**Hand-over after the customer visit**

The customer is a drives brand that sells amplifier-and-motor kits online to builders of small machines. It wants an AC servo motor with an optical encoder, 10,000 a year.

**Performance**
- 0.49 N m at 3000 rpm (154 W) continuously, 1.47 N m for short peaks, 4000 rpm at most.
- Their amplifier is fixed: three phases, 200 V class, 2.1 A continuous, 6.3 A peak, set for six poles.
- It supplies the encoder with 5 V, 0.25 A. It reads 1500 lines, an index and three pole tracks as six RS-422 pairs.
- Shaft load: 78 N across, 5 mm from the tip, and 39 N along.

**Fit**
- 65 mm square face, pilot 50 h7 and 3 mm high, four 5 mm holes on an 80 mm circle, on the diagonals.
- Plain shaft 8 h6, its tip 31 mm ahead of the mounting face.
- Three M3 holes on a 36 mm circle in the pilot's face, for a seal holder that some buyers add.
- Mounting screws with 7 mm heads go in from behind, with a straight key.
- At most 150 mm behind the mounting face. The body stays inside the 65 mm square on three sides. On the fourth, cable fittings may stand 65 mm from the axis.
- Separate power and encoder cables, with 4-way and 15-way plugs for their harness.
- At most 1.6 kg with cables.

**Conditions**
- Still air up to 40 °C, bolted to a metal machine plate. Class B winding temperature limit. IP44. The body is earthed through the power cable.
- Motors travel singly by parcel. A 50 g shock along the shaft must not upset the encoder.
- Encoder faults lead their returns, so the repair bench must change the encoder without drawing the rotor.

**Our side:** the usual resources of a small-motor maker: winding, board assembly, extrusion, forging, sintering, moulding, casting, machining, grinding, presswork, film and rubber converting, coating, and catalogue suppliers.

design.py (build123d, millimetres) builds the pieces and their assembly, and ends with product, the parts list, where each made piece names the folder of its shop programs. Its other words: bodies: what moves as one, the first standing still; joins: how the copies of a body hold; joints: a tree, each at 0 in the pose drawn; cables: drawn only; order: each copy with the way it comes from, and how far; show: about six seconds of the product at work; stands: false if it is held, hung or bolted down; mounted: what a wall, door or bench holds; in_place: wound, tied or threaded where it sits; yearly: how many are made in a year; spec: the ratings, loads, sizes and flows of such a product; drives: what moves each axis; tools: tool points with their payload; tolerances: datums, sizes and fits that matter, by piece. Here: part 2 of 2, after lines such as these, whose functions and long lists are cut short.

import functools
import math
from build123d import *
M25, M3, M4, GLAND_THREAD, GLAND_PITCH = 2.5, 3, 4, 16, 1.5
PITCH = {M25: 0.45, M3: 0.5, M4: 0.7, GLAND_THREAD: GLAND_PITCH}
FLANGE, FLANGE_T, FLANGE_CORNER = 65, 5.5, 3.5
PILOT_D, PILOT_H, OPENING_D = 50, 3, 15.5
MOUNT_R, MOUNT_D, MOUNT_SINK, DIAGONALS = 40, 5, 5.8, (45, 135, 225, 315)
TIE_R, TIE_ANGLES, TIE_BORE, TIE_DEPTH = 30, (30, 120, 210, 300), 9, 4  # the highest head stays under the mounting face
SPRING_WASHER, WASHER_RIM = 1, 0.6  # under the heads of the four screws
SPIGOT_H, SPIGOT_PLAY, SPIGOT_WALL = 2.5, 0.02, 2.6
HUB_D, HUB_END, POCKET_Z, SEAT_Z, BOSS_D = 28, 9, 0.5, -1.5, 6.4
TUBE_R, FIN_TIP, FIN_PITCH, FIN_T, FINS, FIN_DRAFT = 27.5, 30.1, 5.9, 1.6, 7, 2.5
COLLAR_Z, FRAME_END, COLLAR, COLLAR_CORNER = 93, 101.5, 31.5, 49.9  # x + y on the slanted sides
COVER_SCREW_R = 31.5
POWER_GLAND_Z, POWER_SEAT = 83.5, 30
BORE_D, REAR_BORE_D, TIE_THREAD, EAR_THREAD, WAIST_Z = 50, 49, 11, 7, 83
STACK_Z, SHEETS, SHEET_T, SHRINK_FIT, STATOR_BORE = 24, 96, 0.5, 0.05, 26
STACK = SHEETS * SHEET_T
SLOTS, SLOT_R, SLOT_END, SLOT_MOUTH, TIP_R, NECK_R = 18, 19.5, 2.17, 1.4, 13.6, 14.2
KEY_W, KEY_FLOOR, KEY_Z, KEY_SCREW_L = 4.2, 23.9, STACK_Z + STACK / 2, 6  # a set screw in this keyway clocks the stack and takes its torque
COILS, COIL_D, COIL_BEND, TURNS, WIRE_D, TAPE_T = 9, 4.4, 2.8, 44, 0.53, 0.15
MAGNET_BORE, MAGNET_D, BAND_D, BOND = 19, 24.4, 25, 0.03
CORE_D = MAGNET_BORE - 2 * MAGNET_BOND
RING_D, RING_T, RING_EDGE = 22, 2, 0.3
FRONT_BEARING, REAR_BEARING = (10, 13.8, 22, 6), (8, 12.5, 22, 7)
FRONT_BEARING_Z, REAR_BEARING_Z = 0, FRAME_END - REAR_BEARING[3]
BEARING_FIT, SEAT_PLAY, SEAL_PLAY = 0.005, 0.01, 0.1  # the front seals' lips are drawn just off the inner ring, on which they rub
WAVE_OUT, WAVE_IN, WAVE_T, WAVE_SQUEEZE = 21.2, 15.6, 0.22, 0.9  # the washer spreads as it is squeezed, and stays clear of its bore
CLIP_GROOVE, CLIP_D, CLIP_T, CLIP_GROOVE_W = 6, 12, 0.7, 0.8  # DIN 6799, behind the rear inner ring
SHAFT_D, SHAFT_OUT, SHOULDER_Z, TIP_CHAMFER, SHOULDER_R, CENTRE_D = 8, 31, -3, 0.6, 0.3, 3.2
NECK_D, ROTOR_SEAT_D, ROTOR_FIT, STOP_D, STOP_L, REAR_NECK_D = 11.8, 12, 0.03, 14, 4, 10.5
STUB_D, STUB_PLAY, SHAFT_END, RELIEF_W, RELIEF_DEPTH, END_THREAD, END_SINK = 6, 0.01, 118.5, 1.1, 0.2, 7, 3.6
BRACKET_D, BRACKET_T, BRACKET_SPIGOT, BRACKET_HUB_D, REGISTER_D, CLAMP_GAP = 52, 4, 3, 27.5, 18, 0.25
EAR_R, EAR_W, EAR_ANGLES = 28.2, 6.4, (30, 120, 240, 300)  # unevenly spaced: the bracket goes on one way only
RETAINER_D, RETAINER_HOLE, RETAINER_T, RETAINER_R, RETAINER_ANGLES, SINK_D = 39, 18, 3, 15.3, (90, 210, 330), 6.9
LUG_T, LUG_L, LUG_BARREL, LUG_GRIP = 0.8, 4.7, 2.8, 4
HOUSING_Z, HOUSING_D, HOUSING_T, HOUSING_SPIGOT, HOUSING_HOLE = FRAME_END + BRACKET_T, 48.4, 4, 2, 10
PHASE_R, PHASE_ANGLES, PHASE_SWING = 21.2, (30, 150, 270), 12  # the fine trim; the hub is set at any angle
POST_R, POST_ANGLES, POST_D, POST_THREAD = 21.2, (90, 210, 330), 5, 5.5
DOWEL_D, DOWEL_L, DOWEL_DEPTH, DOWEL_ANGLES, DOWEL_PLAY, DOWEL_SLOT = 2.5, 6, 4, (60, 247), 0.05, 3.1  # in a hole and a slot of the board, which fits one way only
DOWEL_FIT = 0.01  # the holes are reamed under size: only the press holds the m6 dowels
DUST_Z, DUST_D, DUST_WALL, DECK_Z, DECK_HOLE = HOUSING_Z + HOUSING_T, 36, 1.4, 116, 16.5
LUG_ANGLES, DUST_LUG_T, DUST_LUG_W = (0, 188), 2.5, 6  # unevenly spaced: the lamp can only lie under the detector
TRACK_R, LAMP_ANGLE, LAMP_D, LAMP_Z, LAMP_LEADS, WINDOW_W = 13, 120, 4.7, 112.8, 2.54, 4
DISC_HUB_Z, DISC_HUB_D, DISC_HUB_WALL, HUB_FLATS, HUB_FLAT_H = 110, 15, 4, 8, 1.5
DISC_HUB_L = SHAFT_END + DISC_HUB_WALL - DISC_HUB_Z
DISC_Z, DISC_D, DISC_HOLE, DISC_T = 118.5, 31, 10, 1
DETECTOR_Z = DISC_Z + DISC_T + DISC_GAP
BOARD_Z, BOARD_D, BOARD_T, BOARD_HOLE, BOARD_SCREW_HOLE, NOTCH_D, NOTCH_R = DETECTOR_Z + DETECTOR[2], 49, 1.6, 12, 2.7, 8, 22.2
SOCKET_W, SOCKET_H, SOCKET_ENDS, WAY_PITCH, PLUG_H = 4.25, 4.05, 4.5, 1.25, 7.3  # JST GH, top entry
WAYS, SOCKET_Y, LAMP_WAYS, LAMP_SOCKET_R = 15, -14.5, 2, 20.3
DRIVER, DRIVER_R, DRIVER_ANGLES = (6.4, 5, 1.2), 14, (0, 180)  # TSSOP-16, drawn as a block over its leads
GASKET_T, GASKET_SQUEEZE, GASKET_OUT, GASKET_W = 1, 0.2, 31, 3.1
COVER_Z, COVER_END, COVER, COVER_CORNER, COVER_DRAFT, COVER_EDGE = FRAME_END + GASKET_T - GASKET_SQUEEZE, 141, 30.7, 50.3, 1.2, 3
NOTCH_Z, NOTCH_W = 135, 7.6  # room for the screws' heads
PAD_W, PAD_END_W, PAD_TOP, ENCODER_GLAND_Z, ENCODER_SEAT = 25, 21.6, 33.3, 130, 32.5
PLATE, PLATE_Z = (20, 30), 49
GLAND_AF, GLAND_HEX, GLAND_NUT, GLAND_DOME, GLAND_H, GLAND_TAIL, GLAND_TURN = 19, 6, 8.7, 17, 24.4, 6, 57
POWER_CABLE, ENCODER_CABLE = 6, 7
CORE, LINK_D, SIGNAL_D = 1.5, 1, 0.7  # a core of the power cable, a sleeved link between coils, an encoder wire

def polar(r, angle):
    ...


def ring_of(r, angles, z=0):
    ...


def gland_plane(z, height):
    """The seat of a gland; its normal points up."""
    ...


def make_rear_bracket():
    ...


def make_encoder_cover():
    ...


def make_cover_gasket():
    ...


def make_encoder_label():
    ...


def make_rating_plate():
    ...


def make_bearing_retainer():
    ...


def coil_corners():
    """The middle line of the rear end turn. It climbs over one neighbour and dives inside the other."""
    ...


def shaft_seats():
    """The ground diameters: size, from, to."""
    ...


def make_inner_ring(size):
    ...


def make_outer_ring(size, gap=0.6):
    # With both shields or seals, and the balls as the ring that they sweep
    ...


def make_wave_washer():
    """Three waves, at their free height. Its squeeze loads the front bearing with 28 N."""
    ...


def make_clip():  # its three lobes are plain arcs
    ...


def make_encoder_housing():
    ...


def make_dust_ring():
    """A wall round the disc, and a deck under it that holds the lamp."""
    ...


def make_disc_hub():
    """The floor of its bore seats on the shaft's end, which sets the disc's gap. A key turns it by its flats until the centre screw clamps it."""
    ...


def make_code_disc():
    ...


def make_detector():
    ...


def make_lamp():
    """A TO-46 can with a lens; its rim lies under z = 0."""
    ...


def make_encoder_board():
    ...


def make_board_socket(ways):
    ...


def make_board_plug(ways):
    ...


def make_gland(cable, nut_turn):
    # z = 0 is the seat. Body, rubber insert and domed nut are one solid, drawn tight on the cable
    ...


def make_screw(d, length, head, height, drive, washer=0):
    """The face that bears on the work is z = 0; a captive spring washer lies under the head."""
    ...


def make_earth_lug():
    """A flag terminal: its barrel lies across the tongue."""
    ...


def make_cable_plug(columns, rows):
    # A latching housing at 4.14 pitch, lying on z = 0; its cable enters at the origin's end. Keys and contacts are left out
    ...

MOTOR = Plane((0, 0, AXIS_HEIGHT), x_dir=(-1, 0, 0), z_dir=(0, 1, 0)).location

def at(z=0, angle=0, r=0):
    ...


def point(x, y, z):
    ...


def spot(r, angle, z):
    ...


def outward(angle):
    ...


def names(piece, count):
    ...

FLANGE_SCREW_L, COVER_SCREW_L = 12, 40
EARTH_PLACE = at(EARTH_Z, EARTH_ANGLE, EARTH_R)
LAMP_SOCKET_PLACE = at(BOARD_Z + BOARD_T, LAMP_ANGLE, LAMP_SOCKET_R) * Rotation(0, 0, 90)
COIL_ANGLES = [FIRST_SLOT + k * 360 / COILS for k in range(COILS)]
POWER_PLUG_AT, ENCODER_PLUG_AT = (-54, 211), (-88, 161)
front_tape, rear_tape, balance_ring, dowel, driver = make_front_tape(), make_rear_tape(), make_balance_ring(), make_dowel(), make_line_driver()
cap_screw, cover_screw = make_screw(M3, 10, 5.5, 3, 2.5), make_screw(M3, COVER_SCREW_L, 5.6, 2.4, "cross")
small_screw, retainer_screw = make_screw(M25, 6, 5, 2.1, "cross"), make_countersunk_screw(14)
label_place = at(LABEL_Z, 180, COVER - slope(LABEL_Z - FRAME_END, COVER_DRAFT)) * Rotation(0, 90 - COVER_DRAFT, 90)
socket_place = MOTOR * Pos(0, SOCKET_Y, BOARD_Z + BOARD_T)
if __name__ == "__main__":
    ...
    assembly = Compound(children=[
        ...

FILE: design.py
        at(FRONT_BEARING_Z) * make_outer_ring(FRONT_BEARING, SEAL_PLAY),  # Front bearing outer ring-1
        at(SEAT_Z - WAVE_SQUEEZE / 2) * make_wave_washer(),  # Wave washer-1
        at(REAR_BEARING_Z) * make_inner_ring(REAR_BEARING),  # Rear bearing inner ring-1
        at(REAR_BEARING_Z) * make_outer_ring(REAR_BEARING),  # Rear bearing outer ring-1
        at(FRAME_END) * make_clip(),  # E-clip-1
        at(REAR_BEARING_Z - RETAINER_T) * make_bearing_retainer(),  # Bearing retainer-1
        *[at(HOUSING_Z - 0.09, a, RETAINER_R) * retainer_screw for a in RETAINER_ANGLES],  # Retainer screw with thread lock
        at(FRAME_END) * make_rear_bracket(),  # Rear bracket-1
        *[at(HOUSING_Z, a, EAR_R) * cap_screw for a in EAR_ANGLES],  # Bracket screw with thread lock
        EARTH_PLACE * make_earth_lug(),  # Earth lug-1
        EARTH_PLACE * Pos(0, 0, LUG_T) * make_screw(M3, 6, 5.6, 2.4, "cross"),  # Earth screw with thread lock-1
        at(HOUSING_Z) * make_encoder_housing(),  # Encoder housing-1
        *[at(BOARD_Z - DOWEL_DEPTH, a, POST_R) * dowel for a in DOWEL_ANGLES],  # Board dowel
        *[at(DUST_Z, a, PHASE_R) * cap_screw for a in PHASE_ANGLES],  # Phasing screw with thread lock
        at(DUST_Z) * make_dust_ring(),  # Dust ring-1
        *[at(DUST_Z + DUST_LUG_T, a, POST_R) * small_screw for a in LUG_ANGLES],  # Dust ring screw with thread lock
        at(LAMP_Z, LAMP_ANGLE, TRACK_R) * make_lamp(),  # Encoder lamp-1
        at(DISC_HUB_Z) * make_disc_hub(),  # Disc hub-1
        at(DISC_HUB_Z + DISC_HUB_L) * cap_screw,  # Hub screw with thread lock-1
        at(DISC_Z) * make_code_disc(),  # Code disc-1
        at(DETECTOR_Z, LAMP_ANGLE, TRACK_R) * make_detector(),  # Photodetector-1
        *[at(BOARD_Z + BOARD_T, a, DRIVER_R) * driver for a in DRIVER_ANGLES],  # Line driver
        at(BOARD_Z) * make_encoder_board(),  # Encoder board-1
        *[at(BOARD_Z + BOARD_T, a, POST_R) * small_screw for a in POST_ANGLES],  # Board screw with thread lock
        socket_place * make_board_socket(WAYS),  # Board socket-1
        socket_place * make_board_plug(WAYS),  # Board plug-1
        LAMP_SOCKET_PLACE * make_board_socket(LAMP_WAYS),  # Lamp socket-1
        LAMP_SOCKET_PLACE * make_board_plug(LAMP_WAYS),  # Lamp plug-1
        at(FRAME_END - GASKET_SQUEEZE / 2) * make_cover_gasket(),  # Cover gasket-1
        at(COVER_Z) * make_encoder_cover(),  # Encoder cover-1
        *[at(NOTCH_Z, a, COVER_SCREW_R) * cover_screw for a in DIAGONALS],  # Cover screw with thread lock
        label_place * make_encoder_label(),  # Encoder label-1
        MOTOR * gland_plane(PLATE_Z, POWER_SEAT).location * make_rating_plate(),  # Rating plate-1
        MOTOR * gland_plane(POWER_GLAND_Z, POWER_SEAT).location * Rotation(0, 0, -GLAND_TURN) * make_gland(POWER_CABLE, -18),  # Power gland-1
        MOTOR * gland_plane(ENCODER_GLAND_Z, ENCODER_SEAT).location * Rotation(0, 0, -GLAND_TURN) * make_gland(ENCODER_CABLE, 23),  # Encoder gland-1
        Pos(*POWER_PLUG_AT) * make_cable_plug(2, 2),  # Power plug-1
        Pos(*ENCODER_PLUG_AT) * make_cable_plug(5, 3),  # Encoder plug-1
    ])


def cable(d, finish, points, first, last):
    """A smooth run through the points, which starts and ends in the directions given."""
    legs = [Vector(b) - Vector(a) for a, b in zip(points, points[1:])]
    ways = [first, *[a / a.length**2 + b / b.length**2 for a, b in zip(legs, legs[1:])], last]
    return {"d": d, "finish": finish, "through": [["frame", [round(v, 2) for v in p], [round(v, 3) for v in Vector(w).normalized()]] for p, w in zip(points, ways)]}


def coil_end(k, share):
    """Radius, angle and station at which a lead leaves coil k, a share of the way along the back of its end turn."""
    a, b = coil_corners()[1:3]
    p = a + (b - a) * share
    return math.hypot(p.X, p.Y), math.degrees(math.atan2(p.Y, p.X)) + COIL_ANGLES[k], STACK_Z + p.Z + COIL_D / 2 + TAPE_T


def round_about(angle, rise=0):
    """The direction round the axis at that angle, with a slope rearward."""
    return Vector(outward(angle + 90)) + Vector(REAR) * rise


def spiral(start, end, z):
    """The points of a wire between two places (radius, angle), tied behind the end turns at that station."""
    steps = max(round((end[1] - start[1]) / 25), 2)
    return [spot(start[0] + (end[0] - start[0]) * k / steps, start[1] + (end[1] - start[1]) * k / steps, z) for k in range(1, steps)]


def link(start, end, z, colour):
    """The coils' own wire, from one to another, in a class F sleeve."""
    return cable(LINK_D, f"{colour} silicone glass sleeving", [spot(*start), *spiral(start, end, z), spot(*end)], round_about(start[1], 0.6), round_about(end[1], -0.3))


def gland_run(k):
    """Core k, from the end of the jacket to the gland's mouth."""
    return [power_in(*polar(CORE_R, CORE_ANGLES[k])), power_out(*CORE_EXITS[k])]


def phase_core(k):
    """From the gland round behind the end turns to the start of coil k, to which it is crimped under a class F sleeve."""
    (r, angle, lane), end = CORE_LANES[k], coil_end(k, START)
    return cable(CORE, f"{PHASES[k]} ETFE", [*gland_run(k), spot(r, angle, lane), *spiral((r, angle), end, lane), spot(*end)], DOWN, round_about(end[1], -0.4))


def signal_wire(k, colour):
    """From the cable's jacket to way k + 1 of the plug, counted from its key at +x. The loop is long enough to lay the cover beside the motor while the plug is in."""
    u, v, x = (k // 3 - 2) * 0.8, (k % 3 - 1) * 0.8, (WAYS // 2 - k) * WAY_PITCH
    loop = [spot(r + u, angle, z + v) for r, angle, z in SERVICE_LOOP]
    fan = [point(x, y, z + v) for y, z in ((SOCKET_Y + 12, LOOP_Z), (SOCKET_Y + 4, LOOP_Z))]
    return cable(SIGNAL_D, f"{colour} ETFE", [point(u, ENCODER_SEAT - GLAND_TAIL - 2, ENCODER_GLAND_Z + v), *loop, *fan, point(x, SOCKET_Y, PLUG_TOP)], DOWN, FRONT)


def lamp_wire(side, colour):
    """Out through the dust ring's window, round the board's edge, and down into the lamp's plug."""
    lead = lambda r, z, pitch=WAY_PITCH: list((at(z, LAMP_ANGLE, r) * Pos(0, side * pitch / 2)).position)
    foot, outside = LAMP_Z - 1.2, BOARD_D / 2 + 2
    bow = ring_of((outside - LAMP_SOCKET_R) / 2, (45, 90, 135, 180))
    way = [lead(TRACK_R, foot, LAMP_LEADS), lead(DUST_D / 2 + 3, foot), lead(outside, DECK_Z + 1), lead(outside, PLUG_TOP - 4),
           *[lead((outside + LAMP_SOCKET_R) / 2 + r, PLUG_TOP + z) for r, z, _ in bow]]
    return cable(SIGNAL_D, f"{colour} ETFE", way, outward(LAMP_ANGLE), FRONT)


UP, DOWN, REAR, FRONT = (0, 0, 1), (0, 0, -1), (0, 1, 0), (0, -1, 0)
START, FINISH, LINK_Z, STAR_Z, LOOP_Z, PLUG_TOP = 0.3, 0.7, 87.5, 86, 134.5, BOARD_Z + BOARD_T + PLUG_H
PHASES = ("red", "white", "blue")
# Ways 1 to 15: 5 V, ground, the pairs A, B, Z, U, V and W, and the screen
SIGNALS = ("red", "black", "blue", "white", "yellow", "white", "green", "white", "brown", "white", "orange", "white", "purple", "white", "grey")
CORE_R, CORE_ANGLES = 1.2, (270, 180, 90, 0)  # the four cores in the jacket
CORE_EXITS = ((-1.6, -0.5), (-2.2, 2.2), (-1.1, 4), (0.6, 2.4))  # across and along the motor, from the gland's middle
CORE_LANES, EARTH_WAY = ((20.5, 121, 87.5), (18.5, 118, 89), (17.5, 175, 88.5)), ((21.9, 87, 91), (22, 80.5, 94.5))  # radius, angle, station
SERVICE_LOOP = ((17.5, 68, 130), (18, 30, 130), (21, -10, 130), (22, -50, 130), (22, -90, 130), (22, -130, 130), (21, -170, 130), (17, 160, 131), (10, 130, 133))
POWER_LOOP = [(-3, 84, 100), (-12, 85, 111), (-24, 86, 118), (-37, 88, 121), (-52, 91, 119), (-66, 98, 110), (-73, 109, 98), (-74, 126, 84), (-72, 139, 73), (-66, 158, 52), (-57, 182, 16)]
ENCODER_LOOP = [(-1, 130, 98), (-8, 127, 112), (-19, 120, 123), (-33, 112, 130), (-52, 103, 134), (-68, 95, 131), (-83, 90, 122), (-94, 89, 107), (-100, 92, 90), (-103, 99, 72), (-103, 110, 47), (-96, 130, 17)]
through_gland = lambda seat, z: [point(0, seat + GLAND_H - below, z) for below in (3, 0)]
power_in = lambda x, z: point(x, POWER_SEAT + 3, POWER_GLAND_Z + z)
power_out = lambda x, z: point(x, POWER_SEAT - GLAND_TAIL, POWER_GLAND_Z + z)
lug_mouth = lambda beyond: (EARTH_PLACE * Pos(-LUG_L, LUG_GRIP / 2 + beyond, LUG_BARREL / 2)).position

cables = [
    cable(POWER_CABLE, "black PVC", [power_in(0, 0), *through_gland(POWER_SEAT, POWER_GLAND_Z), *POWER_LOOP, (*POWER_PLUG_AT, 4.9)], UP, REAR),
    cable(ENCODER_CABLE, "black PVC", [point(0, ENCODER_SEAT - GLAND_TAIL - 4, ENCODER_GLAND_Z), *through_gland(ENCODER_SEAT, ENCODER_GLAND_Z), *ENCODER_LOOP, (*ENCODER_PLUG_AT, 7)], UP, REAR),
    *[phase_core(k) for k in range(len(PHASES))],
    cable(CORE, "green ETFE", [*gland_run(len(PHASES)), *[spot(*p) for p in EARTH_WAY], lug_mouth(0)], DOWN, lug_mouth(0) - lug_mouth(1)),
    *[link(coil_end(k, FINISH), coil_end(k + 3, START), LINK_Z, PHASES[k % 3]) for k in range(COILS - 3)],
    *[link(coil_end(k, FINISH), coil_end(k + 1, FINISH), STAR_Z, "black") for k in (COILS - 3, COILS - 2)],
    *[signal_wire(k, colour) for k, colour in enumerate(SIGNALS)],
    lamp_wire(1, "red"), lamp_wire(-1, "black"),
]

PAINT = "#333a38 paint"
LAMINATIONS, LINERS, WEDGES, WINDING = names("Stator lamination", SHEETS), names("Slot liner", SLOTS), names("Slot wedge", SLOTS), names("Stator coil", COILS)
TAPES, DOWELS = names("Front phase tape", COILS) + names("Rear phase tape", COILS), names("Board dowel", len(DOWEL_ANGLES))
FROM_FRONT, FROM_REAR = [0, -1, 0], [0, 1, 0]
put = lambda copies, way, travel: {"put": [copies] if isinstance(copies, str) else copies, "from": way, "travel": travel}
made = lambda folder, material, finish, **more: {"folder": folder, "material": material, "finish": finish, **more}
bought = lambda name, material, finish, grams, **more: {"bought": name, "material": material, "finish": finish, "grams": grams, **more}
male = lambda d, top, length: [{"male": True, "d": d, "pitch": PITCH[d], "from": [0, 0, top], "to": [0, 0, top - length]}]
limits = lambda *features, **more: {"general": "ISO 2768-mK", "features": list(features), **more}
skin = lambda d, z, size, **more: {"at": [d / 2, 0, z], "size": size, **more}
level = lambda r, z, place, angle=0: {"at": [*polar(r, angle), z], "place": place}

product = {
    "name": "AC servo motor with optical encoder",
    "yearly": 10000,
    "pieces": {
        "Frame": made("frame", "aluminium A380", PAINT),
        "Front flange": made("front_flange", "aluminium A380", "aluminium"),
        "Rear bracket": made("rear_bracket", "aluminium A380", "aluminium"),
        "Encoder cover": made("encoder_cover", "aluminium A380", PAINT),
        "Cover gasket": made("cover_gasket", "rubber NBR", "black rubber"),
        "Bearing retainer": made("bearing_retainer", "steel DC01", "zinc steel"),
        "Stator lamination": made("stator_lamination", "electrical steel M400-50A", "steel"),
        "Slot liner": made("slot_liner", "PET", "white plastic"),
        "Slot wedge": made("slot_wedge", "PET", "#d9c9a0 plastic", flexible=True),
        "Front winding sleeve": made("front_sleeve", "PET", "white plastic", flexible=True),
        "Rear winding sleeve": made("rear_sleeve", "PET", "white plastic", flexible=True),
        "Shaft": made("shaft", "steel C45", "steel"),
        "Rotor core": made("rotor_core", "free-cutting steel 11SMnPb30", "steel"),
        "Balance ring": made("balance_ring", "brass C360", "brass"),
        "Encoder housing": made("encoder_housing", "aluminium A380", "aluminium"),
        "Dust ring": made("dust_ring", "PBT-GF30", "black plastic"),
        "Disc hub": made("disc_hub", "stainless steel 430", "stainless steel"),  # ferritic: it grows with heat as the glass disc does
        "Encoder board": made("encoder_board", "FR4", "green plastic"),
        "Encoder label": made("encoder_label", "PET", "white plastic"),
        "Rating plate": made("rating_plate", "PET", "#c8cacc plastic"),
        # Only the wire is bought; the maker winds, laces and varnishes the coils
        "Stator coil": bought(f"enamelled copper wire {WIRE_D} mm, class F, wound to {TURNS} turns", "enamelled copper wire", "copper", 15),
        **{f"{end} phase tape": bought(f"glass cloth insulating tape {TAPE_T} mm, class F", "glass cloth", "#e6dfc6 plastic", 0.1, flexible=True) for end in ("Front", "Rear")},
        "Rotor magnet": bought(f"radially oriented sintered NdFeB ring magnet {MAGNET_D} x {MAGNET_BORE} x {STACK:.0f}, N35SH, Br 1.17 T, 150 C", "neodymium iron boron", "#8b8f94 paint", 65),
        "Magnet band": bought("aramid roving in epoxy, for banding", "aramid", "#c9a63c plastic", 1.5, flexible=True),  # limp as it is wound, hard once cured
        "Front bearing inner ring": bought("ball bearing 6900-2RS, 10 x 22 x 6, with rubber contact seals", "steel", "steel", 2.9),
        "Front bearing outer ring": bought("ball bearing 6900-2RS, 10 x 22 x 6, with rubber contact seals", "steel", "blackened steel", 9.3),
        "Rear bearing inner ring": {"bought": "BEARING 608"},
        "Rear bearing outer ring": {"bought": "BEARING 608"},
        "Wave washer": bought(f"bearing preload wave washer {WAVE_OUT} x {WAVE_IN} x {WAVE_T}, 2.4 high, 28 N at 1.5", "spring steel", "blackened steel", 0.3, flexible=True),
        "E-clip": {"bought": f"DIN6799 {CLIP_GROOVE}"},
        "Code disc": bought(f"glass code disc {DISC_D} x {DISC_HOLE} x {DISC_T}, 1500 lines with index and pole tracks", "glass", "clear", 1.7),
        "Photodetector": bought("phased-array optical encoder chip for 1500 lines, QFN 5 x 5, six push-pull photodiode pairs with comparators, lamp regulator, 5 V, 120 C", "epoxy", "black plastic", 0.1),
        "Line driver": bought("four-channel RS-422 line driver, TSSOP-16, 5 V, 125 C", "epoxy", "black plastic", 0.1),
        "Encoder lamp": bought("infrared LED TO-46 with collimating lens and leads, 1.5 V 20 mA, 125 C", "steel", "brass", 0.3),
        "Board socket": bought("JST GH 15-way top entry socket BM15B-GHS, 1 A", "PA6", "#e8e0c8 plastic", 0.6),
        "Board plug": bought("JST GH 15-way plug GHR-15V, 1 A", "PA6", "white plastic", 0.4),
        "Lamp socket": bought("JST GH 2-way top entry socket BM02B-GHS, 1 A", "PA6", "#e8e0c8 plastic", 0.15),
        "Lamp plug": bought("JST GH 2-way plug GHR-02V, 1 A", "PA6", "white plastic", 0.1),
        "Board dowel": {"bought": f"ISO2338 {DOWEL_D}x{DOWEL_L}"},
        "Power plug": bought("4-pin Mini-Universal Mate-N-Lok plug, 600 V 9 A", "PA6", "white plastic", 3),
        "Encoder plug": bought("15-pin Mini-Universal Mate-N-Lok plug", "PA6", "white plastic", 8),
        "Power gland": bought("polyamide cable gland M16 x 1.5 with seal for a 6 mm cable", "PA6", "#2a2d2e plastic", 7, threads=male(GLAND_THREAD, 0, GLAND_TAIL)),
        "Encoder gland": bought("polyamide cable gland M16 x 1.5 with seal for a 7 mm cable", "PA6", "#2a2d2e plastic", 7, threads=male(GLAND_THREAD, 0, GLAND_TAIL)),
        "Earth lug": bought("crimp flag ring terminal M3 for 0.5 mm2", "copper", "tin", 0.4),
        "Flange screw": bought("JIS B1188 M4x12 cross-recessed pan head screw with captive spring washer", "steel", "#c9a94e yellow zinc steel", 2, threads=male(M4, 0, FLANGE_SCREW_L - SPRING_WASHER)),
        "Cover screw with thread lock": bought("JIS B1111 M3x40 cross-recessed pan head screw", "steel", "blackened steel", 2.3, threads=male(M3, 0, COVER_SCREW_L)),
        "Retainer screw with thread lock": {"bought": "ISO10642 M3x14"},
        "Bracket screw with thread lock": {"bought": "ISO4762 M3x10"},
        "Phasing screw with thread lock": {"bought": "ISO4762 M3x10"},
        "Earth screw with thread lock": {"bought": "ISO7045 M3x6"},
        "Dust ring screw with thread lock": {"bought": "ISO7045 M2.5x6"},
        "Board screw with thread lock": {"bought": "ISO7045 M2.5x6"},
        "Stator set screw with thread lock": {"bought": f"ISO4026 M4x{KEY_SCREW_L}"},
        "Hub screw with thread lock": {"bought": "ISO4762 M3x10"},
    },
    "bodies": {
        "frame": ["Frame-1"],
        "rotor": ["Shaft-1", "Rotor core-1", *names("Balance ring", 2), "Rotor magnet-1", "Magnet band-1", "Front bearing inner ring-1", "Rear bearing inner ring-1",
                  "E-clip-1", "Disc hub-1", "Hub screw with thread lock-1", "Code disc-1"],
    },
    "joins": [
        *[[a, b, "glue"] for a, b in zip(LAMINATIONS, LAMINATIONS[1:])],  # bonding varnish
        *[[sheet, "Frame-1", "press"] for sheet in LAMINATIONS],  # shrunk in, with the frame at 140 C
        *[[liner, LAMINATIONS[SHEETS // 2], "glue"] for liner in LINERS],
        *[[wedge, liner, "glue"] for wedge, liner in zip(WEDGES, LINERS)],
        *[[coil, LINERS[(2 * k + side) % SLOTS], "glue"] for k, coil in enumerate(WINDING) for side in (0, 3)],
        *[[tape, coil, "glue"] for tape, coil in zip(TAPES, 2 * WINDING)],
        *[[f"{end} winding sleeve-1", "Frame-1", "glue"] for end in ("Front", "Rear")],
        *[[piece, "Shaft-1", "press"] for piece in ("Rotor core-1", *names("Balance ring", 2), "Front bearing inner ring-1", "Rear bearing inner ring-1")],  # the core goes on hot
        ["E-clip-1", "Shaft-1", "snap"],
        ["Rotor magnet-1", "Rotor core-1", "glue"],  # neutral-curing (addition-cure) silicone adhesive, whose spacer beads centre the ring; cured at 150 C, before magnetising
        *[[ring, "Rotor core-1", "glue"] for ring in names("Balance ring", 2)],
        ["Magnet band-1", "Rotor magnet-1", "glue"],
        *[[end, "Frame-1", "glue"] for end in ("Front flange-1", "Rear bracket-1")],  # sealant on the spigots and under the bracket's lobe; the screws hold
        *[[dowel, "Encoder housing-1", "press"] for dowel in DOWELS],
        ["Code disc-1", "Disc hub-1", "glue"],  # epoxy, cured at room temperature
        ["Encoder lamp-1", "Dust ring-1", "glue"],
        *[[part, "Encoder board-1", "solder"] for part in ("Photodetector-1", *names("Line driver", 2), "Board socket-1", "Lamp socket-1")],
        *[[f"{use} plug-1", f"{use} socket-1", "press"] for use in ("Board", "Lamp")],  # the contacts grip, and a latch that is not drawn locks them
        ["Encoder label-1", "Encoder cover-1", "glue"],
        ["Rating plate-1", "Frame-1", "glue"],
    ],
    "joints": [{"name": "shaft", "type": "hinge", "on": "frame", "moves": "rotor", "at": point(0, 0, 0), "axis": [0, 1, 0]}],
    # 132 turns a phase and 0.352 mWb a pole give 0.286 N m/A. With the magnet at 100 C, and less 0.04 N m of drag: 0.51 N m at 2.1 A, 1.60 N m at 6.3 A.
    # At the top speed of 4000 rpm it induces 69 V between lines. A phase has 1.8 ohms.
    "drives": [{"joint": "shaft", "by": ["Stator coil-1", "Rotor magnet-1"], "rated": 0.49, "peak": 1.47, "speed": 24000, "brake": False}],
    "tools": [{"on": "Shaft-1", "at": point(0, 0, 5 - SHAFT_OUT), "payload_kg": 8}],
    # Motor rail: the amplifier's three phases, 200 V class, 2.1 A and 6.3 A peak, by the power plug and 4 x 0.5 mm2 to coils 1, 2 and 3.
    #   The cores are ETFE, 600 V, 150 C; only the jacket, which ends in the gland, is PVC. Sleeved links put every third coil in series,
    #   and the last three meet in the star point. Earth goes to its own screw in the frame, on the winding's side of the rear bracket.
    # Encoder rail: 5 V, 0.25 A from the amplifier, by the encoder plug and cable to the board's socket; A, B, Z, U, V and W go back as six
    #   RS-422 pairs, by two line drivers. The detector regulates the lamp, up to 20 mA, by the lamp plug. There is no brake or fan; the stop circuit is the amplifier's.
    "cables": cables,
    "order": [
        {"group": "stator", "steps": [
            {"put": LAMINATIONS[:1]}, *[put(sheet, FROM_REAR, 5) for sheet in LAMINATIONS[1:]],  # the bonded stack is then ground outside
            put(LINERS, FROM_REAR, 55),
            {"put": WINDING, "in_place": "wound"},
            {"put": WEDGES, "in_place": "threaded"},  # pushed along the slots, bending under the end turns
            *[{"put": [tape], "in_place": "wound"} for tape in TAPES]]},  # then the links are made, and the winding is laced and varnished
        {"group": "cover", "steps": [{"put": ["Encoder cover-1"]}, put("Encoder gland-1", UP, 12)]},  # the encoder cable is drawn outward through the gland, and the board plug stays inside
        {"group": "housing", "steps": [{"put": ["Encoder housing-1"]}, put(DOWELS, FROM_REAR, 8)]},
        {"group": "lamp", "steps": [{"put": ["Dust ring-1"]}, put("Encoder lamp-1", FROM_FRONT, 10)]},
        {"group": "disc", "steps": [{"put": ["Disc hub-1"]}, put("Code disc-1", FROM_REAR, 6)]},  # on a mandrel in the bore, its track is centred to 0.005 under a microscope before the glue is cured
        {"group": "board", "steps": [{"put": ["Encoder board-1"]}, put(["Board socket-1", "Lamp socket-1", *names("Line driver", 2)], FROM_REAR, 5), put("Photodetector-1", FROM_FRONT, 5)]},
        {"group": "rotor", "steps": [
            {"put": ["Shaft-1"]},
            put("Balance ring-1", FROM_FRONT, 111), put("Rotor core-1", FROM_FRONT, 111), put("Rotor magnet-1", FROM_FRONT, 111),
            {"put": ["Magnet band-1"], "in_place": "wound"},
            put("Balance ring-2", FROM_FRONT, 60),  # the rotor is balanced and magnetised here
            put(["Front bearing inner ring-1", "Front bearing outer ring-1"], FROM_FRONT, 45),  # the shaft's collar bears on the press's anvil
            put("Bearing retainer-1", FROM_REAR, 35),
            put(["Rear bearing inner ring-1", "Rear bearing outer ring-1"], FROM_REAR, 30),
            put("E-clip-1", outward(180), 12), put("Rear bracket-1", FROM_REAR, 35), put(names("Retainer screw with thread lock", 3), FROM_REAR, 20)]},
        {"put": ["Frame-1"]},
        put("@stator", FROM_FRONT, 86), put("Stator set screw with thread lock-1", UP, 12),
        put("Front winding sleeve-1", FROM_FRONT, 25), put("Rear winding sleeve-1", FROM_REAR, 35),
        put("Power gland-1", UP, 12), put("Earth lug-1", FROM_REAR, 10), put("Earth screw with thread lock-1", FROM_REAR, 16),  # the power cable is joined here
        put("@rotor", FROM_REAR, 141), put(names("Bracket screw with thread lock", 4), FROM_REAR, 15),  # between two centres, which hold it against the magnet's pull
        put("Wave washer-1", FROM_FRONT, 35),
        put("Front flange-1", FROM_FRONT, 45), put(names("Flange screw", 4), FROM_FRONT, 20),
        put("@housing", FROM_REAR, 20), put(names("Phasing screw with thread lock", 3), FROM_REAR, 25),
        put("@lamp", FROM_REAR, 20), put(names("Dust ring screw with thread lock", 2), FROM_REAR, 20),
        put("@disc", FROM_REAR, 15),
        put("@board", FROM_REAR, 10), put(names("Board screw with thread lock", 3), FROM_REAR, 12), put("Lamp plug-1", FROM_REAR, 8),
        # Phasing, with a test lead in the board's socket: direct current holds the rotor on a pole, the hub is turned until the U track
        # switches, and its screw is tightened. The housing's slots then trim that edge to the winding's voltage.
        put("Hub screw with thread lock-1", FROM_REAR, 15),
        put("Cover gasket-1", FROM_REAR, 35),
        put("Board plug-1", FROM_REAR, 8),  # the cover lies beside the motor
        put("@cover", FROM_REAR, 35), put(names("Cover screw with thread lock", 4), FROM_REAR, 50),
        put("Encoder label-1", outward(180), 5), put("Rating plate-1", UP, 5),
        put(["Power plug-1", "Encoder plug-1"], UP, 20),
    ],
    "show": [{"move": {"shaft": 90}, "seconds": 0.8}, {"move": {"shaft": 180}, "seconds": 0.8}, {"move": {"shaft": -180}, "seconds": 1.4}, {"move": {"shaft": 1440}, "seconds": 3, "steady": True}],
    # The registers keep the rotor within 0.1 of the stator's middle. The lengths hold the wave washer's squeeze
    # between 0.46 and 1.1, and the gap from disc to detector between 0.25 and 0.95.
    "tolerances": {
        "Front flange": limits(
            skin(BORE_D - SPIGOT_PLAY, FLANGE_T + 1, "h6"), skin(PILOT_D, -PILOT_H / 2, "h7", position=0.04),
            skin(FRONT_BEARING[2] + SEAT_PLAY, HUB_END / 2, "H7", position=0.02, ra=0.8), level(FRONT_BEARING[2] / 2 - 1, SEAT_Z, 0.05),
            datums=[[TIE_R, 0, FLANGE_T], [(BORE_D - SPIGOT_PLAY) / 2, 0, FLANGE_T + 1]]),
        "Frame": limits(
            skin(BORE_D, KEY_Z, "H6", ra=0.8), skin(REAR_BORE_D, FRAME_END - 2, "H7", position=0.02), level(EAR_R, FRAME_END, 0.05),
            datums=[[TUBE_R - 1, 0, FLANGE_T], [BORE_D / 2, 0, KEY_Z]]),
        "Rear bracket": limits(
            skin(REAR_BORE_D - SPIGOT_PLAY, -1, "h6"), skin(REAR_BEARING[2] + SEAT_PLAY, -REAR_BEARING[3] / 2, "H6", position=0.02, ra=0.8),
            skin(REGISTER_D, BRACKET_T / 2, "H7", position=0.02), level(REAR_BEARING[2] / 2 - 1, 0, 0.02), level(PHASE_R, BRACKET_T, 0.03),
            datums=[[REAR_BORE_D / 2 + 0.7, 0, 0], [(REAR_BORE_D - SPIGOT_PLAY) / 2, 0, -1]]),
        "Encoder housing": limits(
            skin(REGISTER_D - SPIGOT_PLAY, -1, "h7"), *[level(POST_R - 2, BOARD_Z - HOUSING_Z, 0.03, a) for a in POST_ANGLES + DOWEL_ANGLES],
            *[{"at": p, "d": DOWEL_D - DOWEL_FIT, "size": "H6", "position": 0.05} for p in ring_of(POST_R, DOWEL_ANGLES, BOARD_Z - HOUSING_Z - DOWEL_DEPTH / 2)],
            datums=[[TRACK_R, 0, 0], [(REGISTER_D - SPIGOT_PLAY) / 2, 0, -1]]),
        "Disc hub": limits(
            skin(STUB_D, DISC_HUB_L / 3, "H6"), skin(DISC_HOLE - 2 * BOND, DISC_Z - DISC_HUB_Z + DISC_T, "h7", position=0.02), level(DISC_HUB_D / 2 - 1, DISC_Z - DISC_HUB_Z, 0.02),
            datums=[[STUB_D / 2 - 0.6, 0, SHAFT_END - DISC_HUB_Z], [STUB_D / 2, 0, DISC_HUB_L / 3]]),
        "Shaft": limits(
            skin(SHAFT_D, -SHAFT_OUT / 2, "h6", position=0.02, ra=0.8), *[skin(size, (a + b) / 2, "js5", ra=0.4) for size, a, b in shaft_seats()[1::2]],
            skin(ROTOR_SEAT_D + ROTOR_FIT, KEY_Z, "h5"), skin(STUB_D - STUB_PLAY, SHAFT_END - 4, "js5", position=0.01),
            level(NECK_D / 2 - 0.4, FRONT_BEARING_Z + FRONT_BEARING[3], 0.08), level(END_SINK / 2 + 0.4, SHAFT_END, 0.04),
            datums=[[REAR_NECK_D / 2 - 0.5, 0, REAR_BEARING_Z], [(REAR_BEARING[0] + BEARING_FIT) / 2, 0, FRAME_END - 3]]),
        "Stator lamination": {"features": [skin(BORE_D + SHRINK_FIT, SHEET_T / 2, "js6")]},  # the stack is 0.025 to 0.06 tight in the frame
        "Rotor core": limits(skin(ROTOR_SEAT_D, RING_T / 2, "H6"), skin(CORE_D, STACK / 2, "h8")),
        "Balance ring": limits(skin(ROTOR_SEAT_D, RING_T / 2, "H6")),
    },
    "stands": False,
    "mounted": ["Front flange-1"],
    "spec": {
        "grams": 1490, "volts": 200, "watts": 154, "ip": 44, "rpm": 4000,  # the mass includes the cables
        "mates": [["Front flange-1", "PCD 80"]],
        "loads": [{"on": "Shaft-1", "newtons": 78, "way": [0, 0, -1], "at": point(0, 0, 5 - SHAFT_OUT)}, {"on": "Shaft-1", "newtons": 39, "way": [0, 1, 0], "at": point(0, 0, -SHAFT_OUT)}],
    },
}
